We sell radio-control cars and small robot kits under our own brand and have everything made under contract.
We need a standard-size analog servo, to go into the kits and to sell as a spare.

1. Volume: 100,000 a year.
2. Stall torque of 13 kg cm (1.27 N m) at 6 V. In normal work it lifts 2.3 kg on a 20 mm horn. Users stall it for a few seconds at a time, and that must not break it.
3. Unloaded at 6 V, it turns at 330 degrees a second.
4. Pulses of 500 to 2,500 microseconds, sent every 20 ms, command 180 degrees. Firm stops lie no more than 20 degrees beyond each end.
5. Supply of 4.8 to 6 V, with no more than 12 W drawn at stall.
6. Free play at the horn of 1.5 degrees at most.
7. It drops into our panel opening of 41.5 x 20.5 mm, cord end first, tilted if need be. Four 4.5 mm holes for grommets lie on 49 x 10 mm. The output is on the centreline, 10 mm from one end of the body.
8. No more than 31 mm deep behind the panel's face and 50 mm high overall. The cord outlet stands out 6 mm at most.
9. Mass of 70 g at most, with lead.
10. It takes our existing horns: 25-tooth spline, 5.9 mm across, held by an M3 screw that reaches 5 mm deep.
11. A 300 mm lead ends in a three-way socket plug of 2.54 mm pitch, supply in the middle. A 20 N tug must not reach the electronics.
12. Dry outdoor use. Grit of 0.5 mm and over stays out of the gears. No water rating.
13. An owner can change gears with a small cross-head screwdriver and no soldering.
14. A flat field of at least 10 x 14 mm on top for our label.

The contract maker moulds plastics and rubber, casts, stamps, machines, cuts gears, heat-treats and assembles boards, and buys standard parts from the usual catalogues.

## Design

## What 13 kg cm asks of a 20 mm wide box

The horn must deliver 1.27 N m at stall. On a 20 mm horn that is 1.27 / 0.02 = 64 N of side load on the shaft. The working load is 2.3 x 9.81 x 0.02 = 0.45 N m.

The opening is 20.5 mm wide, so I make the body 40.8 x 20.1 mm. With 1.15 mm walls, 17.8 mm is left inside, and a 17 mm motor fits. A brushed motor of this size gives about 7.3 mN m at 2 A behind lead and bridge, and idles at 13,500 rpm. Four greased meshes at 0.92 each pass on 0.72, so the ratio must be 1.27 / (0.0073 x 0.72) = 242. The idle speed is then 13,500 / 242 = 56 rpm, or 335 degrees a second.

## Choosing the layout

| Choice | Taken | Rejected | Why it loses |
|---|---|---|---|
| Meshes | four | three | Each needs 6.2:1. A 9-tooth pinion then asks for 56 teeth, and at module 0.5 that output wheel is 29 mm across. |
| Motor | upright, at the far end | lying down | Its shaft meets the train at a right angle, and one mesh must become a right-angle one, such as a face gear. |
| Angle sensor | potentiometer directly under the output | on the gear before it | That gear turns 2.46 x 200 = 492 degrees, more than a single-turn track. |
| Second output bearing | under the output wheel | above it | Wheel 3 leaves a radius of 3.9 mm beside the shaft; the bearing's is 5 mm. |
| Output wheel | brass | acetal | 159 N / (4 x 0.5 x 0.365) = 218 MPa at the tooth root, several times what acetal bears. |

## Four meshes on two pins

| Mesh | Teeth | Module | Centres | Face |
|---|---|---|---|---|
| Motor to gear 1 | 9:51 | 0.3 | 9 mm | 1 mm |
| Gear 1 to gear 2 | 11:49 | 0.3 | 9 mm | 1.4 mm |
| Gear 2 to gear 3 | 9:35 | 0.4 | 9 mm | 3 mm |
| Gear 3 to output | 13:32 | 0.5 | 11.4 mm | 4 mm |

Gears 1 and 3 share the centre pin. Gear 2 turns on a rear pin in line with the motor. Beside the motor it would need about 2.8 mm of offset for its pin to clear the motor pinion, but wheel 2 can move only 0.5 mm sideways before it meets the wall.

So the middle case carries a hood over the motor pinion, open toward gear 1, and the rear pin is pressed 2.6 mm into its top. Wheel 2 is a hat that reaches over the hood and lifts its pinion to the level of wheel 3. Wheels that overlap pass 0.35 mm apart.

The small pinions have positive profile shift against undercut. The last two meshes run on spread centres, so their brass wheels need no negative shift.

At stall the last mesh carries 1.27 / 0.008 = 159 N and the one before it about 80 N. Both push the centre pin the same way. With bushes 12.65 mm apart, its bending moment is about 0.6 N m, or 770 MPa in 2 mm. That calls for a hardened pin.

## Holding the output shaft

Two 6 x 10 x 2.5 mm ball bearings sit 9.75 mm apart, one in the roof and one in a hub under the wheel. Horn and tooth forces together put up to 156 N on the lower one, against a static rating of 218 N. It rides on a nylon post, tied by ribs to the walls. Outer rings are pressed in and inner rings slip on, so no press force passes through the balls.

A 2 mm steel pin in the output wheel meets two lugs in the top case, 100 degrees either side of centre. At 5.8 mm radius it pushes with 1.27 / 0.0058 = 219 N. Round seats in the lugs spread this to about 83 MPa. The sensor's track covers 220 degrees, more than the 200 between stops.

An acetal key joins the sensor to the output gear. Its two jaws pinch the flatted shaft without play, so the loop reads the true output angle.

## Case, cord and board

Three mouldings are held by four 2 x 32 mm screws from below, which reach 5.6 mm into the top case and cut their own thread there. The board lies under the motor and is soldered to its terminals. An analog loop compares potentiometer and pulse and drives a four-MOSFET bridge. Without pulses the bridge only shorts the motor.

The board also needs a stall timer, which isn't in the model yet. It must run while the loop asks for drive one way for more than half of the time. After 5 s it must make the bridge short the motor, until the loop asks for less or for the other way. With a cool motor the working load won't trip it: holding 0.45 N m takes 0.45 / 1.27 = 35% drive at 6 V, and 0.45 / (1.27 x 0.8) = 44% at 4.8 V.

The flat lead enters through a rubber collar. Behind it, a cross wall and an anvil on the cover pinch the lead from 1.5 to 1.2 mm, so a tug should end there. The lead then arches to its pads.

## Materials and processes at 100,000 a year

| Piece | Material | Process | What the process asks |
|---|---|---|---|
| Top and middle case, bottom cover | PA6-GF30 | injection moulding | draft, even walls near 1 mm, bosses cored |
| Output gear | brass C360 | turned, hobbed, spline broached | a neck under the spline |
| Wheels 2 and 3 | brass C360 | turned, reamed, hobbed | a round hole as the datum for the teeth |
| Wheel 1 | aluminium 7075-T6 | the same | it carries only about 5 N |
| Pinions 1 to 3 | 16MnCr5 | hobbed full length, case hardened | shortened teeth bite into the wheel's hole |
| Motor pinion, pin bushes | brass C360 | turned; the pinion hobbed | short plain shapes |
| Potentiometer key | acetal | injection moulding | straight-pull jaws |
| Cable collar | TPE | injection moulding | a side core for the lead |
| Board | FR4 | etched, placed and reflowed in panels | parts on stock footprints |
| Label | PET | die cut | a 0.1 mm recess to place it |

Bought: motor, potentiometer, bearings, pins, screws, and the lead with its plug.

## Putting it together and opening it again

1. Press pinions into wheels; press stop pin, key and lower bearing into the output gear; press bushes and upper bearing into their seats.
2. Fit the potentiometer and motor from below. Thread the collar on the lead's bare end, solder lead and sensor wires with the board beside the case, then solder the board to the motor.
3. Lower gear 1, set 0.75 mm toward the output, and slide it under the hood's brow. Add the pins, gear 2, the output gear and gear 3, and grease them.
4. Lower the top case. Two tongues guide it before the pins reach their bushes.
5. Set the trimmers, close the cover and drive the screws.

For a gear change the four screws come out and the top case lifts off. Gear 3 comes out first, then the output gear. No wire is touched. The key's jaws also fit the sensor's shaft half a turn out, so the output gear must go back at the angle at which it came off.

## Verdict on each need

| Need | Verdict |
|---|---|
| 100,000 a year | Met: moulded, bar-turned and catalogue parts, but for board and label |
| 1.27 N m stall | To be tested: 1.27 calculated, no margin, so the motor's maker must guarantee 7.3 mN m at 2 A |
| 2.3 kg on 20 mm | To be tested for heat: 0.45 N m, about a third of stall |
| Short stalls | To be tested, see below |
| 330 degrees a second | To be tested: 335 calculated without the gears' drag, little margin; if it falls short, the motor must idle faster |
| 180 degrees from the stated pulses | To be tested on the first boards |
| Stops within 20 degrees | Met for the angle: 10 beyond each end. Not yet shown for a blow at speed, see below |
| 4.8 to 6 V, 12 W | To be tested: 6 V x 2 A at stall, no margin |
| Free play 1.5 degrees | To be tested: estimated at 1.15 |
| Holes, output position | Met: 4.5 mm holes on 49 x 10 mm; output on the centreline, 20.4 - 10.3 = 10.1 mm from the end |
| Panel opening | To be tested: the top of the cord outlet lies 4.7 mm above the bevel at the far end, so tilted through a 2 mm panel the body needs √(40.8² + (4.7 + 2)²) = 41.3 mm. A 3 mm panel leaves no play, so the buyer must tell us the thickness |
| 31 mm deep, 50 mm high, 6 mm outlet | Met: 27.8, 44.7 and 5.3 mm |
| 70 g | Met: 56 g specified; my tally of pieces with the lead is nearer 62 g |
| Horns | Met: 25 teeth, 5.9 mm, M3 thread 5.5 mm deep |
| Lead and plug | Met: 300 mm, three ways at 2.54 mm, supply in the middle |
| 20 N tug | To be tested |
| Dry outdoor use | To be tested in sun, heat and frost |
| Grit of 0.5 mm | Met: the gap round the shaft is 0.2 mm, 0.4 mm at its mouth |
| Gear change | Met: four cross-head screws, no soldered joint to open |
| Label field | Met: 11 x 16.2 mm |

These weak spots stay open:

- With the notch factor I estimate 305 MPa at the output wheel's roots at stall, against a yield of about 310. That is too close for an estimate: the wheel needs a stronger metal or a wider face. The brass flanks will bed in and wear, so free play must be measured again after a long run.
- There is no clutch against a jam at speed, so its shock on teeth and stop lugs must be worked out before release. There is no current limit either, so a stall heats the motor with up to 12 W. Left on, that can burn a user or start a fire, so the stall timer must be added to end it after 5 s. Before release the timer must have cut a long stall in a test. It won't cut a push held at just under half drive, which goes on heating the motor with up to 12 / 2 = 6 W. The test must show that this is safe too. A winding 33 K warmer has 13% more resistance, which lifts the working load's 44% drive at 4.8 V to half, so the timer's threshold must be worked out for a hot winding, and the test must also show that a hot servo keeps its load up.
- A heavy, frictionless load may make the servo hunt within its backlash. The first boards must be tried with one, and the loop's dead band widened if they hunt.

design.py (build123d, millimetres) builds the pieces and their assembly, and ends with product, the parts list, where each made piece names the folder of its shop programs. Its other words: bodies: what moves as one, the first standing still; joins: how the copies of a body hold; joints: a tree, each at 0 in the pose drawn; flexible: thin and springy; stops: copies that meet at the end of a range; couples: gears, screws, belts and cables; cables: drawn only; order: each copy with the way it comes from, and how far; show: about six seconds of the product at work; yearly: how many are made in a year; spec: the ratings, loads, sizes and flows of such a product; drives: what moves each axis; tools: tool points with their payload; tolerances: datums, sizes and fits that matter, by piece. Part 1 of 2:

FILE: design.py
"""Standard-size analog servo, 13 kg cm: three moulded case parts, a four-mesh metal gear train, motor, potentiometer and board."""
import math

from build123d import *


# Case. The heights of the top case, the middle case and the train count from the upper seam.
CASE_L, CASE_W, CASE_R = 40.8, 20.1, 1.0  # at the lower seam
DRAFT, DRAFT_SHORT = 0.5, 1.0
HEAD_PROUD, COVER_H, MIDDLE_H = 0.3, 6.8, 20.7
LOWER_SEAM = HEAD_PROUD + COVER_H
SEAM = LOWER_SEAM + MIDDLE_H
TAPER = MIDDLE_H * math.tan(math.radians(DRAFT))
TOP_L, TOP_W = CASE_L - 2 * TAPER, CASE_W - 2 * TAPER  # at the upper seam
WALL, TOP_WALL, ROOF = 1.15, 0.95, 1.2
LIP_T, LIP_H, LIP_PLAY = 0.8, 0.7, 0.05
GUIDE_X, GUIDE_L, GUIDE_H = -5.0, 18.0, 2.6  # two tongues on the lip, which find the top case before the pins meet their bushes
LEAD_IN, EDGE_R, BLEND_R, ROOM_R = 0.3, 0.2, 0.25, 0.3

# Gear train: module, teeth, profile shift; 242 : 1 in all
MOTOR_PINION, WHEEL_1 = (0.3, 9, 0.4), (0.3, 51, -0.4)
PINION_1, WHEEL_2 = (0.3, 11, 0.45), (0.3, 49, -0.45)
PINION_2, WHEEL_3 = (0.4, 9, 0.4), (0.4, 35, 0.14)  # the last two meshes run on spread centres, so that their brass teeth keep full roots
PINION_3, OUTPUT_WHEEL = (0.5, 13, 0.31), (0.5, 32, 0.0)
PRESSURE_ANGLE, ROOT_ROUND, PINION_BACKLASH, WHEEL_BACKLASH = 20, 0.3, 0.01, 0.04
OUTPUT_X, OUTPUT_CENTRES, PIN_CENTRES = -10.3, 11.4, 9.0
CENTRE_X = OUTPUT_X + OUTPUT_CENTRES
MOTOR_X = CENTRE_X + PIN_CENTRES

# Top case
LEDGE_Z, LEDGE_W, ROOF_Z = 8.7, 0.4, 9.1
CROWN_Z, CROWN_W, CROWN_END, CROWN_BLEND, TURRET_D = 11.0, 17.8, 14.4, 2.0, 19.9
STEP_D, STEP_Z, COLLAR_D, COLLAR_Z, SHAFT_HOLE = 13.4, 12.0, 11.3, 12.5, 6.4
PAD_START, PAD_Z, PAD_R, NOSE_X, NOSE_D = 1.8, 11.5, 0.4, 1.9, 5.5
BULGE_X, BULGE_D, BULGE_Z = 11.5, 11.6, 10.9
TAB_SPAN, TAB_T, TAB_R, TAB_ROOT_R = 54.6, 2.7, 0.8, 0.5
MOUNT_X, MOUNT_Y, MOUNT_D, MOUNT_SLOT = 49.0, 10.0, 4.5, 2.7  # standard servo mounting pattern
RIB_W, RIB_ROOT_H, RIB_TIP_H = 1.4, 2.0, 0.6
LABEL_L, LABEL_W, LABEL_T, LABEL_R, LABEL_PLAY = 11.0, 16.2, 0.1, 0.5, 0.1
LABEL_X = (PAD_START + CROWN_END) / 2
BEARING_RING_D, PIN_BOSS_D, BOSS_Z = 12.4, 6.9, 8.7
LUG_Z, LUG_L, LUG_SEAT, LUG_CLEAR = 5.5, 5.0, 0.7, 0.4
LUG_CORE_X, LUG_CORE_Y, LUG_CORE_D = -5.6, 6.8, 1.8  # cored against sink in the wall

# Screws
SCREW_X, SCREW_Y = 17.8, 7.8
SCREW_D, SCREW_L, SCREW_THREAD, SCREW_PITCH = 2.0, 32.0, 10.0, 0.6
SCREW_HEAD_D, SCREW_HEAD_H = 3.6, 1.4
SCREW_CLEAR, PILOT_D, PILOT_DEPTH, COLUMN_R = 2.2, 1.7, 7.0, 2.1
SCREWS = [(sx * SCREW_X, sy * SCREW_Y) for sx in (-1, 1) for sy in (-1, 1)]

# Bottom cover; its heights count from the lower seam
FLOOR_T, COVER_EDGE_R, BEVEL_L, BEVEL_H, NOTCH_R = 1.1, 0.4, 1.0, 2.2, 2.2
SEAT_Z = SCREW_HEAD_H - LOWER_SEAM
SKIRT = 0.56

# Levels of the train
DECK_Z, DECK_T, TOOTH_CHAMFER = -2.4, 1.2, 0.1
END_PLAY, FLOAT, GEAR_GAP = 0.05, 0.2, 0.35  # between thrust faces; over each stack, for the tolerance of two mouldings; between wheels that overlap
GEAR_1_Z, WHEEL_1_T, PINION_1_L, HOLE_1_D = -2.1, 1.0, 3.05, 3.6
GEAR_3_Z, WHEEL_3_T, PINION_3_L, HOLE_3_D = GEAR_1_Z + PINION_1_L + END_PLAY, 3.0, 7.4, 7.0
WHEEL_2_Z, WHEEL_2_T, HAT_H, HAT_D, HAT_BORE, HAT_WEB = GEAR_1_Z + WHEEL_1_T + GEAR_GAP, 1.4, 5.8, 9.4, 7.0, 1.85
PINION_2_Z, PINION_2_L, HOLE_2_D = WHEEL_2_Z + HAT_H - HAT_WEB, 5.2, 4.1
MOTOR_PINION_Z, MOTOR_PINION_L = -2.8, 2.1
BITE, NYLON_PRESS, KNURL_H = 0.08, 0.05, 0.025  # on the diameter: a pinion's teeth in its wheel, metal in a moulded seat; height of a knurl's ridges
BUSH_D, BUSH_L, BUSH_BORE = 4.5, 1.9, 2.01
UPPER_BUSH_Z, LOWER_BUSH_Z = GEAR_3_Z + PINION_3_L + FLOAT, GEAR_1_Z - END_PLAY - BUSH_L
PIN_D, PIN_BORE, PIN_PRESS, CENTRE_PIN_L, REAR_PIN_L = 2.0, 2.02, 0.02, 14.5, 9.8  # the gears run on the pins, which slip into the bushes; the rear one is pressed into the hood
THIN_PINION_BORE = 2.03  # pinions 1 and 2, whose thin rims close a little in their wheels
PIN_TOP = UPPER_BUSH_Z + BUSH_L - 0.15
HOOD_D, HOOD_BORE, HOOD_CEILING, HOOD_Z = 6.2, 4.0, -0.3, PINION_2_Z - END_PLAY
HOOD_MOUTH, HOOD_BROW, GEAR_1_ASIDE = 0.9, 1.8, 0.75  # gear 1 goes down beside the brow and then under it

# Output gear; its lower bearing lies in a hub under the wheel, so that the two bearings share the tooth force and the horn's
OUTPUT_Z, LOWER_HUB_D, LOWER_HUB_H, OUTPUT_T, HUB_D = WHEEL_2_Z, 13.0, 1.8, 4.0, 6.9
BEARING_BORE, BEARING_D, BEARING_W, SHOULDER_Z = 6.0, 10.0, 2.5, 8.8  # both MR106, static rating 218 N against 160 N at stall on a 20 mm horn
UPPER_BEARING_Z = SHOULDER_Z + FLOAT
RING_T, RELIEF, BEARING_PRESS, SHAFT_SLIP, POST_SLIP = 0.6, 0.2, 0.006, 0.01, 0.02  # the outer rings are pressed in, the inner ones slip on
SPLINE_TEETH, SPLINE_D, SPLINE_ROOT_D, SPLINE_LAND = 25, 5.9, 5.35, 0.08  # 25T servo spline with vee teeth, for horns with a 5.4 minor bore
TIP_Z, SPLINE_L, SPLINE_CHAMFER, SPLINE_CHAMFER_L, NECK_D, NECK_L = 16.9, 3.7, 0.4, 0.6, 5.2, 0.6
HORN_THREAD, HORN_PITCH, HORN_DEPTH, HORN_DRILL_DEPTH, HORN_SINK = 3.0, 0.5, 5.5, 6.5, 3.7  # M3 horn screw
STOP_D, STOP_L, STOP_SUNK, STOP_RADIUS, STOP_LEAD_IN, TRAVEL = 2.0, 5.0, 2.6, 5.8, 0.3, 200
WHEEL_TOP = OUTPUT_Z + LOWER_HUB_H + OUTPUT_T
POST_BORE, POST_SHOULDER_D, POST_FLAT, POST_RIB_T, POST_RIB_PITCH = 3.2, 7.0, 2.6, 1.2, 2.8
POST_TOP = OUTPUT_Z + BEARING_W - 0.1

# Key in the output gear: a peg clocks and drives it, and two springy jaws pinch the potentiometer's blade
KEY_BORE, KEY_PRESS, KEY_HEAD_L, KEY_TOP = 4.6, 0.08, 1.5, 8.35
PEG_HOLE, PEG_PRESS, PEG_L, PEG_DEPTH, PEG_X = 1.2, 0.05, 0.7, 0.8, -1.4
JAW_L, JAW_W, JAW_T, JAW_PINCH = 4.8, 2.8, 0.8, 0.25

# Motor and potentiometer
MOTOR_D, MOTOR_L, MOTOR_Z, MOTOR_SHAFT, MOTOR_PLAY, PILOT_PLAY = 17.0, 18.5, -4.7, 1.5, 0.1, 0.02
MOTOR_BOSS_D, MOTOR_BOSS_H, MOTOR_TAIL_H, MOTOR_STANDOFF, MOTOR_POCKET_Z = 5.0, 1.2, 2.0, 0.4, -13.0
MOTOR_SCREW_Y, MOTOR_SCREW_D, MOTOR_SCREW_L, MOTOR_SCREW_CLEAR, MOTOR_PAD_D = 5.2, 1.6, 4.0, 1.8, 4.0
TERMINAL_Y, TERMINAL_W, TERMINAL_T, TERMINAL_L, TERMINAL_HOLE, CAN_TAG_X = 6.0, 1.5, 0.3, 2.1, 1.7, 5.0
POT_W, POT_H, POT_R, POT_PLAY, POT_SHAFT, POT_BLADE, BLADE_L, BLADE_TOP = 11.0, 4.5, 1.0, 0.1, 3.0, 1.8, 2.2, 3.9
POT_Z = DECK_Z - DECK_T
POT_FENCE, POT_FENCE_H, POT_LUG_X, POT_LUG_PITCH, POT_LUG_L = 1.1, 2.5, -3.5, 2.5, 2.5
CRUSH_R, CRUSH_PITCH, CRUSH = 0.4, 7.0, 0.045  # eight ribs in the fence, each crushed so far by the body
POT_SCREW_L, POT_SCREW_HEAD_D, POT_BOSS_D, POT_BOSS_WALL, POT_NIP = 4.0, 6.0, 4.3, 1.05, 0.2  # the boss is shorter than the body by the nip
POT_SCREW_X = OUTPUT_X + POT_W / 2 + POT_PLAY + POT_BOSS_WALL + SCREW_D / 2

# Lead and collar; heights from the floor
WIRE_D, LEAD_Z = 1.5, 5.3
FLANGE_W, FLANGE_H, FLANGE_T, FLANGE_R = 7.0, 3.8, 1.5, 0.4
SNOUT_L, SNOUT_ROOT, SNOUT_TIP, SNOUT_MOUTH = 3.8, (6.8, 3.7), (6.2, 3.6), (5.0, 2.4)
NECK_W, NECK_DROP, INNER_FLANGE_T, COLLAR_SQUEEZE, GRIP = 6.0, 1.5, 0.9, 0.3, (4.3, 1.3)  # the grip is 0.2 under the lead's size
COLLAR_NECK_L = WALL + 0.15
CLAMP_X, CLAMP_T, CLAMP_W, CLAMP_GAP, ANVIL_W = -16.55, 1.0, 10.0, 1.2, 5.0  # cord grip behind the collar, which also holds the board's end
LEAD_BEND_R, LEAD_RISE = 3 * WIRE_D, 60  # the lead arches from the grip to its pads
PLUG_L, PLUG_W, PLUG_T, PLUG_PITCH, PLUG_KEY = 14.0, 7.9, 2.6, 2.54, 0.7  # JR servo plug

# Board
BOARD_L, BOARD_W, BOARD_T = 35.0, 16.6, 1.0
BOARD_Z = SEAM + MOTOR_Z - MOTOR_L - MOTOR_STANDOFF - BOARD_T
BOARD_NOTCH_R, BOARD_HOLE, ANVIL_PLAY = 2.5, 5.6, 0.3
ARCH_X = CLAMP_X + CLAMP_T
LEAD_PAD_X, LEAD_PAD_PITCH, LEAD_HOLE = ARCH_X + LEAD_BEND_R * (1 + 2 * math.sin(math.radians(LEAD_RISE))), 2.2, 0.9
POT_PAD_X, POT_PAD_Y, POT_PAD_PITCH, POT_HOLE, POT_WIRE_D = -12.8, 5.5, 1.6, 0.7, 0.8
POT_BEND_R, POT_LOOP_X = 2.7, -3.5

BOTTOM = (Align.CENTER, Align.CENTER, Align.MIN)
TOP = (Align.CENTER, Align.CENTER, Align.MAX)


def tan(degrees):
    return math.tan(math.radians(degrees))


def polar(radius, degrees):
    return radius * math.cos(math.radians(degrees)), radius * math.sin(math.radians(degrees))


def level(z):
    return Plane.XY.offset(z)


def tip_d(gear):
    module, teeth, shift = gear
    return module * (teeth + 2 + 2 * shift)


def root_d(gear):
    module, teeth, shift = gear
    return module * (teeth - 2.5 + 2 * shift)


def backlash(gear):
    return PINION_BACKLASH if gear in (MOTOR_PINION, PINION_1, PINION_2, PINION_3) else WHEEL_BACKLASH


def tooth_gaps(gear):
    """The gaps of an involute gear that has a tooth on +x."""
    module, teeth, shift = gear
    pitch_r, root_r, rim_r, round_r = module * teeth / 2, root_d(gear) / 2, tip_d(gear) / 2 + 0.05 * module, ROOT_ROUND * module
    base_r = pitch_r * math.cos(math.radians(PRESSURE_ANGLE))
    involute = lambda r: math.sqrt(max((r / base_r) ** 2 - 1, 0)) - math.acos(min(base_r / r, 1))
    half_tooth = (module * (math.pi / 2 + 2 * shift * tan(PRESSURE_ANGLE)) - backlash(gear)) / (2 * pitch_r) + involute(pitch_r)
    half_gap = lambda r: 180 / teeth - math.degrees(half_tooth - involute(r))
    radii = [root_r + round_r + (rim_r - root_r - round_r) * k / 6 for k in range(7)]
    half_root = half_gap(radii[0]) - math.degrees(round_r / root_r)
    with BuildSketch() as gap:
        with BuildLine():
            for side in (1, -1):
                Spline(*[polar(r, side * half_gap(r)) for r in radii])
                RadiusArc(polar(root_r, side * half_root), polar(radii[0], side * half_gap(radii[0])), side * 1.1 * round_r)
            ThreePointArc(polar(root_r, half_root), (root_r, 0), polar(root_r, -half_root))
            Polyline(polar(rim_r, half_gap(rim_r)), (rim_r + module, 0), polar(rim_r, -half_gap(rim_r)))
        make_face()
    with BuildSketch() as gaps:
        with PolarLocations(0, teeth, start_angle=180 / teeth):
            add(gap.sketch)
    return gaps.sketch


def half_section(points):
    """Half the section of a round piece, from (radius, height) corners."""
    with BuildSketch(Plane.XZ) as section:
        with BuildLine():
            Polyline(*points, close=True)
        make_face()
    return section.sketch


def cornered(length, width, corner_r, blend=0.5):
    """A rectangle whose four corners give way to the screw columns."""
    with BuildSketch() as outline:
        Rectangle(length, width)
        with GridLocations(2 * SCREW_X + CASE_W, 2 * SCREW_Y + CASE_W, 2, 2):
            RectangleRounded(CASE_W + 2 * corner_r, CASE_W + 2 * corner_r, corner_r, mode=Mode.SUBTRACT)
        if blend:
            fillet([v for v in outline.vertices() if abs(abs(v.X) - length / 2) < 1e-6 or abs(abs(v.Y) - width / 2) < 1e-6], blend)
    return outline.sketch


def gear_room(inset=0.0, blend=0.5):
    return cornered(TOP_L - 2 * (TOP_WALL + inset), TOP_W - 2 * (TOP_WALL + inset), COLUMN_R + inset, blend)


def edges_at(builder, z):
    return builder.edges().filter_by(lambda e: abs(e.bounding_box().min.Z - z) < 1e-4 and abs(e.bounding_box().max.Z - z) < 1e-4)


def bore(d, z0, z1, lead_in=0.0, draft=0.0):
    """The solid of a moulded hole from its mouth at z0 to its floor at z1, where it is d across."""
    way, mouth = math.copysign(1, z1 - z0), d / 2 + abs(z1 - z0) * tan(draft)
    entry = [(mouth + lead_in, z0), (mouth - lead_in * tan(draft), z0 + way * lead_in)] if lead_in else [(mouth, z0)]
    section = half_section([(0, z0), *entry, (d / 2, z1), (0, z1)])
    with BuildPart() as hole:
        revolve(section, Axis.Z)
    return hole.part


def drafted(sketch, z0, z1, draft, edge_r):
    """A boss or a room from z0 to z1 that narrows toward z1, where its edge is rounded."""
    with BuildPart() as block:
        extrude(level(z0) * sketch, amount=z1 - z0, taper=draft)
        fillet(edges_at(block, z1), edge_r)
    return block.part


def foot_edges(builder, z):
    """Where bosses rise from the flat face at z."""
    floor = builder.faces().filter_by(Plane.XY).filter_by(lambda f: abs(f.center().Z - z) < 1e-4).sort_by(SortBy.AREA)[-1]
    return [edge for wire in floor.inner_wires() for edge in wire.edges()]


def cove(plane, u, v, radius):
    """The section of a blend between a floor at v and a wall at u, and its mirror image."""
    with BuildSketch(plane) as section:
        with Locations((u + radius, v + radius)):
            Rectangle(radius + LEAD_IN, radius + LEAD_IN, align=(Align.MAX, Align.MAX))
            Circle(radius, mode=Mode.SUBTRACT)
        mirror(about=Plane.YZ)
    return section.sketch


def stop_lugs():
    # Two lugs that end the stop pin's travel in round seats; they let the upper bearing pass and clear wheel 3
    with BuildSketch() as lugs:
        with Locations(Location((OUTPUT_X, 0), 180 - TRAVEL / 2)):
            with Locations((0, LUG_SEAT - STOP_D / 2)):
                Rectangle(TOP_W, LUG_L, align=(Align.MIN, Align.MAX))
            with Locations((STOP_RADIUS, 0)):
                Circle(STOP_D / 2, mode=Mode.SUBTRACT)
        with Locations((OUTPUT_X, 0)):
            Circle(BEARING_D / 2 + LEAD_IN, mode=Mode.SUBTRACT)
        with Locations((CENTRE_X, 0)):
            Circle(tip_d(WHEEL_3) / 2 + LUG_CLEAR, mode=Mode.SUBTRACT)
        Rectangle(TOP_L, BEARING_D - 2, mode=Mode.SUBTRACT)
        mirror(about=Plane.XZ)
    return lugs.sketch


def make_top_case():
    lugs = stop_lugs()
    with BuildSketch() as under_crown:
        with Locations((OUTPUT_X, 0)):
            Circle(TURRET_D / 2 - ROOF - 0.15)
            Rectangle(CROWN_END - OUTPUT_X - ROOF, CROWN_W - 2 * ROOF, align=(Align.MIN, Align.CENTER))
        fillet(under_crown.vertices().filter_by_position(Axis.X, OUTPUT_X + 1, CROWN_END), 0.6)
    with BuildSketch() as under_bulge:
        with Locations((BULGE_X, 0)):
            Circle(BULGE_D / 2 - ROOF)
    rooms = [drafted(gear_room(), 0, ROOF_Z - ROOF, DRAFT, ROOM_R),
             *[drafted(plan.sketch, ROOF_Z - 2 * ROOF, top - ROOF, DRAFT_SHORT, ROOM_R) for plan, top in ((under_crown, CROWN_Z), (under_bulge, BULGE_Z))]]
    with BuildPart() as hollow:
        add(rooms)
        extrude(level(LUG_Z) * lugs, amount=CROWN_Z, dir=(0, 0, 1), mode=Mode.SUBTRACT)
    seat_top = UPPER_BEARING_Z + BEARING_W
    holes = [(bore(BEARING_D - NYLON_PRESS, BOSS_Z, seat_top, LEAD_IN), [(OUTPUT_X, 0)]),
             (bore(BEARING_D - 2 * RING_T, seat_top, seat_top + RELIEF), [(OUTPUT_X, 0)]),
             (bore(SHAFT_HOLE, seat_top, COLLAR_Z, draft=DRAFT_SHORT), [(OUTPUT_X, 0)]),
             (bore(BUSH_D - NYLON_PRESS, BOSS_Z, UPPER_BUSH_Z + BUSH_L, EDGE_R), [(CENTRE_X, 0), (MOTOR_X, 0)]),
             (bore(LUG_CORE_D, LUG_Z, CROWN_Z - ROOF, draft=DRAFT_SHORT), [(LUG_CORE_X, side * LUG_CORE_Y) for side in (-1, 1)]),
             (bore(PILOT_D - 0.1, 0, PILOT_DEPTH, LEAD_IN, DRAFT), SCREWS)]
    with BuildSketch() as crown_plan:  # turret over the output gear, and the long crown over the train
        with Locations((OUTPUT_X, 0)):
            Circle(TURRET_D / 2)
            Rectangle(LABEL_X - OUTPUT_X, CROWN_W, align=(Align.MIN, Align.CENTER))
        fillet(crown_plan.vertices().filter_by_position(Axis.X, OUTPUT_X + 1, CENTRE_X), CROWN_BLEND)
    with BuildSketch() as pad_plan:  # label pad, with its nose over the centre pin
        with Locations((LABEL_X, 0)):
            RectangleRounded(CROWN_END - PAD_START, CROWN_W, PAD_R)
        with Locations((NOSE_X, 0)):
            Circle(NOSE_D / 2)
    with BuildSketch() as bulge_plan:  # bulge over gear 2
        with Locations((BULGE_X, 0)):
            Circle(BULGE_D / 2)
    tiers = [drafted(plan.sketch, ROOF_Z - ROOF, top, DRAFT_SHORT, EDGE_R) for plan, top in ((crown_plan, CROWN_Z), (pad_plan, PAD_Z), (bulge_plan, BULGE_Z))]
    roof_l, roof_w = TOP_L - 2 * LEDGE_W - 0.15, TOP_W - 2 * LEDGE_W - 0.15
    with BuildPart() as crown:
        add(tiers)
        with BuildSketch():  # the turret ends flush with the walls
            RectangleRounded(TOP_L, TOP_W, CASE_R - TAPER)
        extrude(amount=COLLAR_Z, taper=DRAFT, mode=Mode.INTERSECT)
    with BuildPart() as foot:  # blend round the crown, as far as the roof is flat
        with Locations((0, 0, ROOF_Z)):
            Box(TAB_SPAN, 2 * TOP_W, 2 * ROOF, align=TOP)
        add(tiers)
        fillet(foot_edges(foot, ROOF_Z), BLEND_R)
        with Locations((0, 0, LEDGE_Z)):
            Box(roof_l - 2 * EDGE_R - 0.04, roof_w - 2 * EDGE_R - 0.04, ROOF_Z - LEDGE_Z + BLEND_R + 0.05, align=BOTTOM, mode=Mode.INTERSECT)
    root = TOP_L / 2 - (TAB_T + TAB_ROOT_R) * tan(DRAFT)
    root_blends, rib_blends = cove(Plane.XZ, root - 0.01, TAB_T, TAB_ROOT_R), cove(Plane.YZ, RIB_W / 2, TAB_T, BLEND_R)
    with BuildPart() as ribs:  # a sloping rib on each tab, flush with its end
        with BuildSketch(Plane.XZ):
            with BuildLine():
                Polyline((root - LEAD_IN, TAB_T / 2), (TAB_SPAN / 2, TAB_T / 2), (TAB_SPAN / 2, TAB_T + RIB_TIP_H), (root - LEAD_IN, TAB_T + RIB_ROOT_H), close=True)
            make_face()
            mirror(about=Plane.YZ)
        extrude(amount=RIB_W / 2, both=True)
        fillet(ribs.edges().filter_by(lambda e: e.length > RIB_ROOT_H + TAB_T and e.center().Z > TAB_T), EDGE_R)
        with BuildSketch():
            RectangleRounded(TAB_SPAN, TOP_W, TAB_R)
        extrude(amount=LEDGE_Z, taper=DRAFT, mode=Mode.INTERSECT)
    with BuildPart() as tabs:
        with BuildSketch():
            RectangleRounded(TAB_SPAN, TOP_W, TAB_R)
        extrude(amount=TAB_T, taper=DRAFT)
        with BuildSketch():
            with GridLocations(MOUNT_X, MOUNT_Y, 2, 2):
                Circle(MOUNT_D / 2)
            with GridLocations(MOUNT_X + MOUNT_D, MOUNT_Y, 2, 2):
                Rectangle(MOUNT_D, MOUNT_SLOT)
        extrude(amount=TAB_T, mode=Mode.SUBTRACT)
        fillet(edges_at(tabs, TAB_T), EDGE_R)
        extrude(root_blends, amount=TOP_W / 2 - LEAD_IN, both=True)
        extrude(rib_blends, amount=TAB_SPAN / 2 - LEAD_IN, both=True)
        add(ribs.part)
    with BuildPart() as case:
        with BuildSketch():
            RectangleRounded(TOP_L, TOP_W, CASE_R - TAPER)
        extrude(amount=LEDGE_Z, taper=DRAFT)
        fillet(edges_at(case, LEDGE_Z), EDGE_R)
        with BuildSketch(level(LEDGE_Z)):
            RectangleRounded(roof_l, roof_w, LEDGE_W)
        extrude(amount=ROOF_Z - LEDGE_Z, taper=DRAFT_SHORT)
        fillet(edges_at(case, ROOF_Z), EDGE_R)
        add(crown.part)
        add(foot.part)
        add(tabs.part)
        # Two steps round the shaft
        for d, z0, z1 in ((STEP_D, CROWN_Z, STEP_Z), (COLLAR_D, STEP_Z, COLLAR_Z)):
            with BuildSketch(level(z0)):
                with Locations((OUTPUT_X, 0)):
                    Circle(d / 2)
            extrude(amount=z1 - z0, taper=DRAFT_SHORT)
            fillet(edges_at(case, z1), EDGE_R)
            fillet(foot_edges(case, z0), BLEND_R)
        # Recess for the label
        with BuildSketch(level(PAD_Z)):
            with Locations((LABEL_X, 0)):
                RectangleRounded(LABEL_L + 2 * LABEL_PLAY, LABEL_W + 2 * LABEL_PLAY, LABEL_R + LABEL_PLAY)
        extrude(amount=-LABEL_T, mode=Mode.SUBTRACT)
        # Gear room
        add(hollow.part, mode=Mode.SUBTRACT)
        # Bosses for the upper bearing and the two pin bushes
        with BuildSketch(level(CROWN_Z - ROOF)):
            with Locations((OUTPUT_X, 0)):
                Circle(BEARING_RING_D / 2)
            with Locations((CENTRE_X, 0), (MOTOR_X, 0)):
                Circle(PIN_BOSS_D / 2)
        extrude(amount=BOSS_Z - CROWN_Z + ROOF)
        for hole, places in holes:
            with Locations(*places):
                add(hole, mode=Mode.SUBTRACT)
    return case.part


def make_middle_case():
    lip, well = gear_room(LIP_PLAY), gear_room(LIP_PLAY + LIP_T, EDGE_R)
    room = drafted(cornered(CASE_L - 2 * WALL, CASE_W - 2 * WALL, COLUMN_R, 0.6), -MIDDLE_H, POT_Z, DRAFT, ROOM_R)
    holes = [(bore(SCREW_CLEAR, LIP_H - MIDDLE_H, -MIDDLE_H / 2, 0, DRAFT), SCREWS),
             (bore(SCREW_CLEAR, 0, -MIDDLE_H / 2, 0, DRAFT), SCREWS),
             (bore(POST_BORE, POT_Z, POST_TOP, LEAD_IN, DRAFT), [(OUTPUT_X, 0)]),
             (bore(BUSH_D - NYLON_PRESS, DECK_Z, LOWER_BUSH_Z, EDGE_R), [(CENTRE_X, 0)]),
             (bore(PIN_BORE, LOWER_BUSH_Z, PIN_TOP - CENTRE_PIN_L), [(CENTRE_X, 0)]),
             (bore(PIN_D - PIN_PRESS, HOOD_Z, PIN_TOP - REAR_PIN_L, EDGE_R), [(MOTOR_X, 0)]),
             (bore(MOTOR_BOSS_D + PILOT_PLAY, MOTOR_Z, MOTOR_Z + MOTOR_BOSS_H + RELIEF, LEAD_IN), [(MOTOR_X, 0)]),
             (bore(HOOD_BORE, MOTOR_Z, HOOD_CEILING, 0, DRAFT_SHORT), [(MOTOR_X, 0)]),
             (bore(MOTOR_SCREW_CLEAR, MOTOR_Z, DECK_Z, 0, DRAFT), [(MOTOR_X, MOTOR_SCREW_Y), (MOTOR_X, -MOTOR_SCREW_Y)]),
             (bore(PILOT_D - 0.1, POT_Z - POT_H + POT_NIP, POT_Z, EDGE_R, DRAFT), [(POT_SCREW_X, 0)])]
    with BuildPart() as pocket:
        # The motor's pocket: a half ring that runs into the side walls
        with BuildSketch(level(POT_Z)):
            with Locations((MOTOR_X, 0)):
                Circle(MOTOR_D / 2 + MOTOR_PLAY + WALL)
                Rectangle(MOTOR_D, CASE_W - WALL, align=(Align.MAX, Align.CENTER), mode=Mode.INTERSECT)
        extrude(amount=MOTOR_POCKET_Z - POT_Z, taper=DRAFT_SHORT)
        with Locations((MOTOR_X, 0)):
            add(bore(MOTOR_D + 2 * MOTOR_PLAY, MOTOR_POCKET_Z, POT_Z, LEAD_IN, DRAFT), mode=Mode.SUBTRACT)
    with BuildPart() as hood:
        # Hood over the motor pinion, open toward gear 1; it carries the rear pin
        for d, front, z in ((HOOD_D, HOOD_MOUTH, DECK_Z), (HOOD_BORE - 0.1, HOOD_BROW, HOOD_CEILING)):
            with BuildSketch(level(z)):
                Circle(d / 2)
                with Locations((-front, 0)):
                    Rectangle(d, d, align=(Align.MAX, Align.CENTER), mode=Mode.SUBTRACT)
            extrude(amount=HOOD_Z - z, taper=DRAFT)
    with BuildPart() as bridge:
        # Upper half of the cord grip: a cross wall whose end pinches the lead, with two legs that stand on the board
        height = SEAM + POT_Z - BOARD_Z - BOARD_T - END_PLAY
        with BuildSketch(Plane.XZ):
            with Locations(Location((CLAMP_X, POT_Z), 180)):
                Trapezoid(CLAMP_T + 2 * height * tan(DRAFT), height, 90 - DRAFT, align=(Align.CENTER, Align.MIN))
        extrude(amount=SCREW_Y - SCREW_CLEAR / 2 - 0.5, both=True)
        with Locations((CLAMP_X, 0, LIP_H - MIDDLE_H)):
            with GridLocations(0, CLAMP_W + CASE_W, 1, 2):
                Box(2 * CLAMP_T, CASE_W, COVER_H, align=TOP, mode=Mode.SUBTRACT)
        with Locations((CLAMP_X, 0, LEAD_Z + CLAMP_GAP / 2 - SEAM)):
            Box(2 * CLAMP_T, ANVIL_W + 2 * ANVIL_PLAY, COVER_H, align=TOP, mode=Mode.SUBTRACT)
        fillet(edges_at(bridge, LEAD_Z + CLAMP_GAP / 2 - SEAM).filter_by(Axis.Y), LEAD_IN)
    with BuildPart() as post:
        # Post for the lower bearing; a flat lets gear 1 pass
        with BuildSketch(level(DECK_Z)):
            Circle(POST_SHOULDER_D / 2)
        extrude(amount=OUTPUT_Z - DECK_Z, taper=DRAFT)
        with Locations((0, 0, OUTPUT_Z)):
            Cylinder((BEARING_BORE - POST_SLIP) / 2, POST_TOP - OUTPUT_Z, align=BOTTOM)
        chamfer(edges_at(post, POST_TOP), LEAD_IN)
        with BuildSketch(level(DECK_Z)):
            with Locations((POST_FLAT, 0)):
                Rectangle(POST_SHOULDER_D, POST_SHOULDER_D, align=(Align.MIN, Align.CENTER))
        extrude(amount=POST_TOP - DECK_Z, taper=-DRAFT, mode=Mode.SUBTRACT)
    with BuildPart() as case:
        with BuildSketch(level(-MIDDLE_H)):
            RectangleRounded(CASE_L, CASE_W, CASE_R)
        extrude(amount=MIDDLE_H, taper=DRAFT)
        # Lip for the top case with its two tongues, and the sunk gear deck
        extrude(lip, amount=LIP_H, taper=3)
        extrude(level(LIP_H) * well, amount=DECK_Z - LIP_H, taper=DRAFT, mode=Mode.SUBTRACT)
        with BuildSketch(Plane.YZ.offset(GUIDE_X)):
            outer = TOP_W / 2 - TOP_WALL - LIP_PLAY
            with BuildLine():
                Polyline((outer - LIP_T, 0), (outer, 0), (outer, GUIDE_H - LEAD_IN), (outer - EDGE_R, GUIDE_H), (outer - LIP_T, GUIDE_H), close=True)
            make_face()
            mirror(about=Plane.YZ)
        extrude(amount=GUIDE_L)
        # Room for motor, potentiometer and board
        add(room, mode=Mode.SUBTRACT)
        add(pocket.part)
        # Rebate for the cover's lip
        with BuildSketch(level(-MIDDLE_H)):
            RectangleRounded(CASE_L - 2 * SKIRT, CASE_W - 2 * SKIRT, CASE_R - SKIRT)
        extrude(amount=LIP_H, taper=3, mode=Mode.SUBTRACT)
        add(bridge.part)
        # Seat of the motor's face, which also holds the centre pin
        with BuildSketch(level(POT_Z)):
            with Locations((MOTOR_X, 0)):
                Circle(MOTOR_BOSS_D / 2 + WALL)
                SlotCenterToCenter(2 * MOTOR_SCREW_Y, MOTOR_PAD_D, rotation=90)
            with Locations((CENTRE_X, 0)):
                Circle(PIN_BOSS_D / 2)
        extrude(amount=MOTOR_Z - POT_Z, taper=DRAFT_SHORT)
        # Fence with crush ribs, and screw boss, for the potentiometer
        with BuildSketch(level(POT_Z)):
            with Locations((OUTPUT_X, 0)):
                RectangleRounded(POT_W + 2 * POT_FENCE, POT_W + 2 * POT_FENCE, POT_R + POT_FENCE)
        extrude(amount=-POT_FENCE_H, taper=DRAFT_SHORT)
        with BuildSketch(level(POT_Z)):
            with Locations((POT_SCREW_X, 0)):
                Circle(POT_BOSS_D / 2)
        extrude(amount=POT_NIP - POT_H, taper=DRAFT_SHORT)
        with BuildSketch(level(POT_Z)):
            with Locations((OUTPUT_X, 0)):
                RectangleRounded(POT_W + 2 * POT_PLAY, POT_W + 2 * POT_PLAY, POT_R)
        extrude(amount=-POT_H, taper=-DRAFT, mode=Mode.SUBTRACT)
        with BuildSketch(level(POT_Z)):
            across = POT_W + 2 * (CRUSH_R - CRUSH)
            for pitches in ((across, CRUSH_PITCH), (CRUSH_PITCH, across)):
                with Locations((OUTPUT_X, 0)):
                    with GridLocations(*pitches, 2, 2):
                        Circle(CRUSH_R)
        extrude(amount=LEAD_IN - POT_FENCE_H)
        with Locations((OUTPUT_X, 0)):
            add(post.part)
        # Ribs tie the post to the walls against the force of the last mesh
        with BuildSketch(level(DECK_Z)):
            with Locations((OUTPUT_X, 0)):
                with GridLocations(POST_RIB_PITCH, 0, 2, 1):
                    Rectangle(POST_RIB_T, TOP_W - 2 * TOP_WALL - LIP_T)
                Rectangle(TOP_L / 2 + OUTPUT_X - TOP_WALL - LIP_T / 2, POST_RIB_T, align=(Align.MAX, Align.CENTER))
        extrude(amount=OUTPUT_Z - GEAR_GAP - DECK_Z, taper=DRAFT_SHORT)
        with Locations((MOTOR_X, 0)):
            add(hood.part)
        for hole, places in holes:
            with Locations(*places):
                add(hole, mode=Mode.SUBTRACT)
    return case.part


def collar_notch():
    with BuildPart() as notch:
        with BuildSketch(level(LEAD_Z - NECK_DROP - LOWER_SEAM)):
            with Locations((-CASE_L / 2, 0)):
                Rectangle(4 * WALL, NECK_W - COLLAR_SQUEEZE)
        extrude(amount=COVER_H, taper=-DRAFT_SHORT)
    return notch.part


def make_bottom_cover():
    room = drafted(cornered(CASE_L - 2 * WALL, CASE_W - 2 * WALL, COLUMN_R, 0.6), LIP_H, SEAT_Z + FLOOR_T, DRAFT_SHORT, ROOM_R)
    sump = drafted(cornered(CASE_L - 2 * WALL - 2 * BEVEL_L, CASE_W - 2 * WALL - 1, NOTCH_R + FLOOR_T, 0), SEAT_Z + FLOOR_T, FLOOR_T - COVER_H, DRAFT_SHORT, ROOM_R)
    hole, notch = bore(SCREW_CLEAR, LIP_H, SEAT_Z, 0, DRAFT), collar_notch()
    with BuildPart() as cover:
        with BuildSketch():
            RectangleRounded(CASE_L, CASE_W, CASE_R)
        extrude(amount=-COVER_H, taper=DRAFT_SHORT)
        # Bevels under both ends
        with BuildSketch(Plane.XZ):
            end = CASE_L / 2 - (COVER_H - BEVEL_H) * tan(DRAFT_SHORT)
            with BuildLine():
                Polyline((end - BEVEL_L, -COVER_H), (end + BEVEL_L, -COVER_H), (end + BEVEL_L, 2 * BEVEL_H - COVER_H), close=True)
            make_face()
            mirror(about=Plane.YZ)
        extrude(amount=CASE_W, both=True, mode=Mode.SUBTRACT)
        # Corner notches for the screw heads
        with BuildSketch(level(SEAT_Z)):
            with GridLocations(2 * SCREW_X + CASE_W, 2 * SCREW_Y + CASE_W, 2, 2):
                RectangleRounded(CASE_W + 2 * NOTCH_R, CASE_W + 2 * NOTCH_R, NOTCH_R)
        extrude(amount=-COVER_H, mode=Mode.SUBTRACT)
        fillet(edges_at(cover, -COVER_H).filter_by(lambda e: e.length > CASE_L / 2), COVER_EDGE_R)
        # Lip that enters the middle case
        with BuildSketch():
            RectangleRounded(CASE_L - 2 * (SKIRT + LIP_PLAY), CASE_W - 2 * (SKIRT + LIP_PLAY), CASE_R - SKIRT)
        extrude(amount=LIP_H, taper=3)
        # Room for the board
        add(room, mode=Mode.SUBTRACT)
        add(sump, mode=Mode.SUBTRACT)
        # Lower half of the cord grip: its shoulders carry the board's end, and its anvil rises through the board's notch
        for width, top in ((CLAMP_W, BOARD_Z), (ANVIL_W, LEAD_Z - CLAMP_GAP / 2)):
            with BuildSketch(level(top - LOWER_SEAM)):
                with Locations((CLAMP_X, 0)):
                    Rectangle(CLAMP_T, width)
            extrude(amount=HEAD_PROUD + FLOOR_T - top, taper=-DRAFT)
        fillet(edges_at(cover, LEAD_Z - CLAMP_GAP / 2 - LOWER_SEAM).filter_by(Axis.Y), LEAD_IN)
        with Locations(*SCREWS):
            add(hole, mode=Mode.SUBTRACT)
        add(notch, mode=Mode.SUBTRACT)
    return cover.part


def output_profile():
    """The turned outside of the output gear from its underside to the tip, as (radius, height)."""
    hub, rim, seat, spline, neck, c = LOWER_HUB_D / 2, tip_d(OUTPUT_WHEEL) / 2, (BEARING_BORE - SHAFT_SLIP) / 2, SPLINE_D / 2, NECK_D / 2, 2 * TOOTH_CHAMFER
    face, shoulder, tip = LOWER_HUB_H + OUTPUT_T, SHOULDER_Z - OUTPUT_Z, TIP_Z - OUTPUT_Z
    return [(hub - c, 0), (hub, c), (hub, LOWER_HUB_H), (rim - c, LOWER_HUB_H), (rim, LOWER_HUB_H + c), (rim, face - c), (rim - c, face), (HUB_D / 2, face), (HUB_D / 2, shoulder), (seat, shoulder),
            (seat, tip - SPLINE_L - NECK_L - LEAD_IN), (seat - LEAD_IN, tip - SPLINE_L - NECK_L), (neck, tip - SPLINE_L - NECK_L), (neck, tip - SPLINE_L), (spline - LEAD_IN, tip - SPLINE_L),
            (spline, tip - SPLINE_L + LEAD_IN), (spline, tip - SPLINE_CHAMFER_L), (spline - SPLINE_CHAMFER, tip)]


def spline_outline():
    """The corners of the spline's section: vee teeth with a narrow land at tip and root."""
    pitch, land = 360 / SPLINE_TEETH, math.degrees(SPLINE_LAND / SPLINE_D)
    tooth = ((SPLINE_ROOT_D, land - pitch / 2), (SPLINE_D, -land), (SPLINE_D, land), (SPLINE_ROOT_D, pitch / 2 - land))
    return [polar(d / 2, k * pitch + angle) for k in range(SPLINE_TEETH) for d, angle in tooth]


def make_output_gear():
    tip, recess, floor, key_top = TIP_Z - OUTPUT_Z, (BEARING_D - BEARING_PRESS) / 2, BEARING_W + RELIEF, KEY_TOP - OUTPUT_Z
    core, point = (HORN_THREAD - HORN_PITCH) / 2, tan(31)
    blank = half_section([*output_profile(), (HORN_SINK / 2, tip), (HORN_THREAD / 2, tip - (HORN_SINK - HORN_THREAD) / 2), (HORN_THREAD / 2, tip - HORN_DEPTH),
                          (core, tip - HORN_DEPTH), (core, tip - HORN_DRILL_DEPTH), (0, tip - HORN_DRILL_DEPTH - core * point),
                          (0, key_top), (KEY_BORE / 2, key_top), (KEY_BORE / 2, floor + LEAD_IN), (KEY_BORE / 2 + LEAD_IN, floor),
                          (recess - RING_T, floor), (recess - RING_T, BEARING_W), (recess, BEARING_W), (recess, LEAD_IN), (recess + LEAD_IN, 0)])
    pin = STOP_D / 2
    drilled = half_section([(0, 0), (pin + STOP_LEAD_IN, 0), (pin, -STOP_LEAD_IN), (pin, -STOP_SUNK), (0, -STOP_SUNK - pin * point)])
    with BuildPart() as stop_hole:
        revolve(drilled, Axis.Z)
    peg = PEG_HOLE / 2
    peg_section = half_section([(0, 0), (peg, 0), (peg, PEG_DEPTH), (0, PEG_DEPTH + peg * point)])
    with BuildPart() as peg_hole:
        revolve(peg_section, Axis.Z)
    teeth = tooth_gaps(OUTPUT_WHEEL)
    with BuildPart() as gear:
        revolve(blank, Axis.Z)
        extrude(level(LOWER_HUB_H) * teeth, amount=OUTPUT_T, dir=(0, 0, 1), mode=Mode.SUBTRACT)
        with BuildSketch(level(tip - SPLINE_L)):
            Circle(HUB_D / 2)
            Polygon(*spline_outline(), align=None, mode=Mode.SUBTRACT)
        extrude(amount=SPLINE_L, mode=Mode.SUBTRACT)
        with Locations((-STOP_RADIUS, 0, WHEEL_TOP - OUTPUT_Z)):  # hole for the knurled stop pin
            add(stop_hole.part, mode=Mode.SUBTRACT)
        with Locations((PEG_X, 0, key_top)):  # hole for the key's peg
            add(peg_hole.part, mode=Mode.SUBTRACT)
    return gear.part


def make_pot_key():
    """The head's underside is at z = 0, and the jaws hang from it."""
    gap = (POT_BLADE - JAW_PINCH) / 2
    with BuildPart() as key:
        Cylinder((KEY_BORE + KEY_PRESS) / 2, KEY_HEAD_L, align=BOTTOM)
        chamfer(edges_at(key, KEY_HEAD_L), LEAD_IN)
        with Locations((PEG_X, 0, KEY_HEAD_L)):
            Cylinder((PEG_HOLE + PEG_PRESS) / 2, PEG_L, align=BOTTOM)
        chamfer(edges_at(key, KEY_HEAD_L + PEG_L), EDGE_R)
        with BuildSketch():
            with GridLocations(0, 2 * gap + JAW_T, 1, 2):
                Rectangle(JAW_W, JAW_T)
        extrude(amount=-JAW_L, taper=DRAFT)
        chamfer(edges_at(key, -JAW_L).filter_by(Axis.X).sort_by_distance((0, 0, -JAW_L))[:2], LEAD_IN)
    return key.part


def wheel_profile(gear, thickness):
    rim, c = tip_d(gear) / 2, TOOTH_CHAMFER
    return [(rim - c, 0), (rim, c), (rim, thickness - c), (rim - c, thickness)]


def pinion_profile(gear, length, hole_d, spigot_l):
    """From the spigot's end to the free end of the teeth. The spigot's shortened teeth bite into the wheel's hole like a knurl."""
    rim, spigot, c = tip_d(gear) / 2, (hole_d + BITE) / 2, TOOTH_CHAMFER
    return [(spigot - 2 * c, 0), (spigot, 2 * c), (spigot, spigot_l), (rim, spigot_l), (rim, length - c), (rim - c, length)]


def hat_profile():
    return [*wheel_profile(WHEEL_2, WHEEL_2_T), (HAT_D / 2, WHEEL_2_T), (HAT_D / 2, HAT_H - LEAD_IN), (HAT_D / 2 - LEAD_IN, HAT_H)]


def spur(gear, outside, inside):
    """A turned blank with its teeth."""
    blank, gaps, height = half_section([*outside, *inside]), tooth_gaps(gear), outside[-1][1]
    with BuildPart() as part:
        revolve(blank, Axis.Z)
        extrude(gaps, amount=height, dir=(0, 0, 1), mode=Mode.SUBTRACT)
    return part.part


def plain_bore(d, length, c=TOOTH_CHAMFER):
    return [(d / 2 + c, length), (d / 2, length - c), (d / 2, c), (d / 2 + c, 0)]


def led_in_bore(d, z0, z1, c=TOOTH_CHAMFER):
    """A reamed hole from z0 to its chamfered mouth at z1."""
    return [(d / 2 + c, z1), (d / 2, z1 - c), (d / 2, z0)]


def make_wheel_1():
    return spur(WHEEL_1, wheel_profile(WHEEL_1, WHEEL_1_T), led_in_bore(HOLE_1_D, 0, WHEEL_1_T))


def make_wheel_2():
    hollow = [(HAT_BORE / 2, HAT_H - HAT_WEB), (HAT_BORE / 2, LEAD_IN), (HAT_BORE / 2 + LEAD_IN, 0)]
    return spur(WHEEL_2, hat_profile(), [*led_in_bore(HOLE_2_D, HAT_H - HAT_WEB, HAT_H), *hollow])


def make_wheel_3():
    return spur(WHEEL_3, wheel_profile(WHEEL_3, WHEEL_3_T), led_in_bore(HOLE_3_D, 0, WHEEL_3_T))


def make_pinion_1():
    return spur(PINION_1, pinion_profile(PINION_1, PINION_1_L, HOLE_1_D, WHEEL_1_T), plain_bore(THIN_PINION_BORE, PINION_1_L))


def make_pinion_2():
    return spur(PINION_2, pinion_profile(PINION_2, PINION_2_L, HOLE_2_D, HAT_WEB), plain_bore(THIN_PINION_BORE, PINION_2_L))


def make_pinion_3():
    return spur(PINION_3, pinion_profile(PINION_3, PINION_3_L, HOLE_3_D, WHEEL_3_T), plain_bore(PIN_BORE, PINION_3_L))


def make_motor_pinion():
    return spur(MOTOR_PINION, wheel_profile(MOTOR_PINION, MOTOR_PINION_L), plain_bore(MOTOR_SHAFT, MOTOR_PINION_L))


def make_pin_bush():
    # The pin enters at the top; the knurl is drawn plain
    rim, c = BUSH_D / 2, TOOTH_CHAMFER
    section = half_section([(rim - EDGE_R, 0), (rim, EDGE_R), (rim, BUSH_L - c), (rim - c, BUSH_L), *led_in_bore(BUSH_BORE, 0, BUSH_L, LEAD_IN)])
    with BuildPart() as bush:
        revolve(section, Axis.Z)
    return bush.part


def lead_way():
    """The way through the collar: it grips the lead inside the wall and flares toward the mouth."""
    with BuildPart() as way:
        with BuildSketch(Plane.YZ):
            SlotOverall(*GRIP)
        extrude(amount=COLLAR_NECK_L + INNER_FLANGE_T)
        for x, (width, height) in ((0, GRIP), (FLANGE_T + SNOUT_L, SNOUT_MOUTH)):
            with BuildSketch(Plane.YZ.offset(-x)):
                SlotOverall(width, height)
        loft()
    return way.part


def make_cable_collar():
    """Along x, with the case's outer face at x = 0 and the lead on the axis."""
    top, way = LOWER_SEAM - LEAD_Z, lead_way()
    with BuildPart() as collar:
        with BuildSketch(Plane.YZ):
            RectangleRounded(FLANGE_W, FLANGE_H, FLANGE_R)
        extrude(amount=-FLANGE_T)
        for x, (width, height) in ((FLANGE_T, SNOUT_ROOT), (FLANGE_T + SNOUT_L, SNOUT_TIP)):
            with BuildSketch(Plane.YZ.offset(-x)):
                SlotOverall(width, height)
        loft()
        with BuildSketch(Plane.YZ):  # neck in the cover's notch
            with Locations((0, -NECK_DROP - COLLAR_SQUEEZE / 2)):
                Rectangle(NECK_W, NECK_DROP + top + COLLAR_SQUEEZE, align=(Align.CENTER, Align.MIN))
        extrude(amount=COLLAR_NECK_L)
        with BuildSketch(Plane.YZ.offset(COLLAR_NECK_L)):  # inner flange
            RectangleRounded(FLANGE_W, FLANGE_H, FLANGE_R)
        extrude(amount=INNER_FLANGE_T)
        add(way, mode=Mode.SUBTRACT)
    return collar.part


def make_label():
    with BuildPart() as label:
        with BuildSketch():
            RectangleRounded(LABEL_L, LABEL_W, LABEL_R)
        extrude(amount=LABEL_T)
    return label.part


LEAD_PADS = [(LEAD_PAD_X, k * LEAD_PAD_PITCH) for k in (-1, 0, 1)]  # signal, supply, ground
POT_PADS = [(POT_PAD_X, POT_PAD_Y + k * POT_PAD_PITCH) for k in (-1, 0, 1)]
MOTOR_PADS = [(MOTOR_X, TERMINAL_Y), (MOTOR_X, -TERMINAL_Y), (MOTOR_X + CAN_TAG_X, 0)]  # two brushes and the can


def board_outline():
    plan = cornered(BOARD_L, BOARD_W, BOARD_NOTCH_R, 0)
    with BuildSketch() as outline:
        add(plan)
        with Locations((MOTOR_X, 0)):
            Circle(BOARD_HOLE / 2, mode=Mode.SUBTRACT)
        with Locations((CLAMP_X + CLAMP_T / 2 + ANVIL_PLAY, 0)):
            RectangleRounded(BOARD_W, ANVIL_W + 2 * ANVIL_PLAY, 0.5, align=(Align.MAX, Align.CENTER), mode=Mode.SUBTRACT)
    return outline.sketch


def make_control_board():
    outline = board_outline()
    with BuildPart() as board:
        extrude(outline, amount=BOARD_T)
        for places, d in ((LEAD_PADS, LEAD_HOLE), (POT_PADS, POT_HOLE), (MOTOR_PADS, TERMINAL_HOLE)):
            with Locations(*places):
                Cylinder(d / 2, BOARD_T, align=BOTTOM, mode=Mode.SUBTRACT)
    return board.part


# Bought parts
def make_motor_can():
    # Front face at z = 0, shaft along +z; magnets, brushes and sleeve bearings are one with the can
    with BuildPart() as can:
        Cylinder(MOTOR_D / 2, MOTOR_L, align=TOP)
        fillet(can.edges().filter_by(GeomType.CIRCLE), 0.5)
        Cylinder(MOTOR_BOSS_D / 2, MOTOR_BOSS_H, align=BOTTOM)
        with Locations((0, 0, -MOTOR_L)):
            Cylinder(MOTOR_BOSS_D / 2, MOTOR_TAIL_H, align=TOP)
            for x, y in MOTOR_PADS:
                with Locations(Location((x - MOTOR_X, y), 0 if y else 90)):
                    Box(2 * TERMINAL_W, TERMINAL_W, MOTOR_STANDOFF, align=TOP)
                    Box(TERMINAL_W, TERMINAL_T, TERMINAL_L, align=TOP)
        with Locations((0, 0, -MOTOR_L)):
            Cylinder(MOTOR_SHAFT / 2 + 0.02, MOTOR_L + MOTOR_BOSS_H, align=BOTTOM, mode=Mode.SUBTRACT)
        with Locations((0, 0, -3.0)):
            Cylinder(MOTOR_D / 2 - 2.3, MOTOR_L - 4.5, align=TOP, mode=Mode.SUBTRACT)
        with GridLocations(0, 2 * MOTOR_SCREW_Y, 1, 2):
            Cylinder(MOTOR_SCREW_D / 2, 2.6, align=TOP, mode=Mode.SUBTRACT)
    return can.part

def make_motor_rotor():
    with BuildPart() as rotor:
        with Locations((0, 0, -MOTOR_L + END_PLAY)):
            Cylinder(MOTOR_SHAFT / 2, MOTOR_L - END_PLAY + MOTOR_PINION_Z + MOTOR_PINION_L - MOTOR_Z, align=BOTTOM)
        chamfer(rotor.edges().group_by(Axis.Z)[-1], EDGE_R)
        with Locations((0, 0, MOTOR_PINION_Z - MOTOR_Z)):  # knurl, plain at its outside diameter
            Cylinder(MOTOR_SHAFT / 2 + KNURL_H, MOTOR_PINION_L - 2 * EDGE_R, align=BOTTOM)
        with Locations((0, 0, -3.0 - END_PLAY)):  # commutator sleeve and armature
            Cylinder(1.6, MOTOR_L - 4.5 - 2 * END_PLAY, align=TOP)
        with Locations((0, 0, -4.0)):
            Cylinder(MOTOR_D / 2 - 2.6, MOTOR_L - 9, align=TOP)
    return rotor.part


def make_pot_body():
    """Front face at z = 0, shaft along +z."""
    with BuildPart() as body:
        with BuildSketch():
            RectangleRounded(POT_W, POT_W, POT_R)
        extrude(amount=-POT_H)
        chamfer(body.edges().group_by(Axis.Z)[-1], LEAD_IN)
        with Locations((POT_LUG_X, 0, -POT_H)):
            with GridLocations(0, POT_LUG_PITCH, 1, 3):
                Box(TERMINAL_T, 1.0, POT_LUG_L, align=TOP)
        Cylinder(POT_SHAFT / 2 + 0.02, POT_H - 1, align=TOP, mode=Mode.SUBTRACT)
        with Locations((0, 0, -1)):
            Cylinder(POT_W / 2 - 1.3, 1.5, align=TOP, mode=Mode.SUBTRACT)
    return body.part


def make_pot_shaft():
    blade_z = BLADE_TOP - BLADE_L - POT_Z
    with BuildPart() as shaft:
        with Locations((0, 0, 1 - POT_H + END_PLAY)):
            Cylinder(POT_SHAFT / 2, POT_H - 1 - END_PLAY + blade_z + BLADE_L, align=BOTTOM)
        with Locations((0, 0, blade_z)):
            with GridLocations(0, POT_BLADE + POT_SHAFT, 1, 2):
                Box(POT_SHAFT, POT_SHAFT, BLADE_L, align=BOTTOM, mode=Mode.SUBTRACT)
        chamfer(shaft.edges().group_by(Axis.Z)[-1], LEAD_IN)
        with Locations((0, 0, -1 - END_PLAY)):  # wiper disc
            Cylinder(POT_W / 2 - 1.5, 1.5 - 2 * END_PLAY, align=TOP)
    return shaft.part


def bearing_ring(outer):
    # One ring of a miniature ball bearing; the outer one takes in the room of the balls and cage
    d, outside, width = BEARING_BORE, BEARING_D, BEARING_W
    radii = (d / 2 + RING_T + 0.03, outside / 2) if outer else (d / 2, d / 2 + RING_T)
    with BuildPart() as ring:
        Cylinder(radii[1], width, align=BOTTOM)
        Cylinder(radii[0], width, align=BOTTOM, mode=Mode.SUBTRACT)
        chamfer(ring.edges().filter_by(GeomType.CIRCLE).group_by(SortBy.RADIUS)[-1 if outer else 0], 0.1)
        if outer:
            with Locations((0, 0, 0), (0, 0, width - RELIEF)):
                Cylinder(outside / 2 - RING_T + 0.1, RELIEF, align=BOTTOM, mode=Mode.SUBTRACT)
    return ring.part


def make_inner_ring():
    return bearing_ring(False)


def make_outer_ring():
    return bearing_ring(True)


def dowel(d, length):
    with BuildPart() as pin:
        Cylinder(d / 2, length, align=BOTTOM)
        chamfer(pin.edges().filter_by(GeomType.CIRCLE), 0.1 * d)
    return pin.part


def make_centre_pin():
    return dowel(PIN_D, CENTRE_PIN_L)


def make_rear_pin():
    return dowel(PIN_D, REAR_PIN_L)


def make_stop_pin():
    shank = dowel(STOP_D, STOP_L)
    with BuildPart() as pin:
        add(shank)
        with Locations((0, 0, LEAD_IN)):  # knurl, plain at its outside diameter
            Cylinder(STOP_D / 2 + KNURL_H, STOP_SUNK - 2 * LEAD_IN, align=BOTTOM)
    return pin.part


def pan_screw(d, length, head_d, head_h, washer_d=0.0):
    """Cross-recessed; the head bears at z = 0, the shank points to -z."""
    with BuildPart() as screw:
        Cylinder(head_d / 2, head_h, align=BOTTOM)
        fillet(screw.edges().group_by(Axis.Z)[-1], 0.55 * head_h)
        if washer_d:
            Cylinder(washer_d / 2, 0.4, align=BOTTOM)
        Cylinder(d / 2, length, align=TOP)
        chamfer(screw.edges().group_by(Axis.Z)[0], 0.12 * d)
        with BuildSketch(level(head_h)):
            Rectangle(d, 0.25 * d)
            Rectangle(0.25 * d, d)
        extrude(amount=-0.65 * head_h, mode=Mode.SUBTRACT)
    return screw.part


def make_case_screw():
    return pan_screw(SCREW_D, SCREW_L, SCREW_HEAD_D, SCREW_HEAD_H)


def make_pot_screw():
    return pan_screw(SCREW_D, POT_SCREW_L, SCREW_HEAD_D, SCREW_HEAD_H, POT_SCREW_HEAD_D)


def make_motor_screw():
    return pan_screw(MOTOR_SCREW_D, MOTOR_SCREW_L, 3.2, 1.3)  # ISO 7045 head


def make_plug():
    """The lead enters at x = 0 and the sockets open toward +x; two bevels key it."""
    with BuildPart() as plug:
        Box(PLUG_L, PLUG_W, PLUG_T, align=(Align.MIN, Align.CENTER, Align.MIN))
        chamfer(plug.edges().filter_by(Axis.X).group_by(Axis.Z)[-1], PLUG_KEY)
        with GridLocations(0, PLUG_PITCH, 1, 3):
            with Locations((0, 0, PLUG_T / 2)):
                Box(PLUG_L - 1, 1.7, 1.7, align=(Align.MIN, Align.CENTER, Align.CENTER), mode=Mode.SUBTRACT)
                Box(PLUG_L, 0.9, 0.9, align=(Align.MIN, Align.CENTER, Align.CENTER), mode=Mode.SUBTRACT)
            with Locations((PLUG_L - 5, 0, PLUG_T)):
                Box(3, 1.2, PLUG_T, mode=Mode.SUBTRACT)
    return plug.part


def make_plug_contact():
    with BuildPart() as contact:
        Box(PLUG_L - 4, 1.7, 1.7, align=(Align.MIN, Align.CENTER, Align.CENTER))
        with Locations((PLUG_L - 4, 0, 0)):
            Box(6, 0.64, 0.64, align=(Align.MAX, Align.CENTER, Align.CENTER), mode=Mode.SUBTRACT)
    return contact.part


def meshed(angle, gear, mate, bearing):
    """The angle of a mate that stands in the direction of bearing from a gear at that angle."""
    return (bearing + 180 + 180 / mate[1] - (angle - bearing) * gear[1] / mate[1]) % (360 / mate[1])


GEAR_3_ANGLE = meshed(0, OUTPUT_WHEEL, PINION_3, 0)
GEAR_2_ANGLE = meshed(GEAR_3_ANGLE, WHEEL_3, PINION_2, 0)
GEAR_1_ANGLE = meshed(GEAR_2_ANGLE, WHEEL_2, PINION_1, 180)
MOTOR_ANGLE = meshed(GEAR_1_ANGLE, WHEEL_1, MOTOR_PINION, 0)

# The lead rolls onto its edge as it sinks to the floor: x, height and roll of its middle wire
LEAD_RUN = [(-35.0, 4.2, 65), (-46.0, 3.1, 80)]
# The rest of its 300 mm lies in a flat coil with the plug in the middle
COIL_X, COIL_Y, COIL_Z, COIL_R, COIL_PITCH, COIL_START, COIL_SWEEP = -76.0, 21.0, 2.3, 21.0, 1.8, -90, 630
PLUG_X, PLUG_Y, CONTACT_SETBACK = -70.0, 11.0, 3.0


def at(x, z, angle=0.0, y=0.0):
    """A place in the train, by its height over the upper seam."""
    return Location((x, y, SEAM + z), (0, 0, angle))
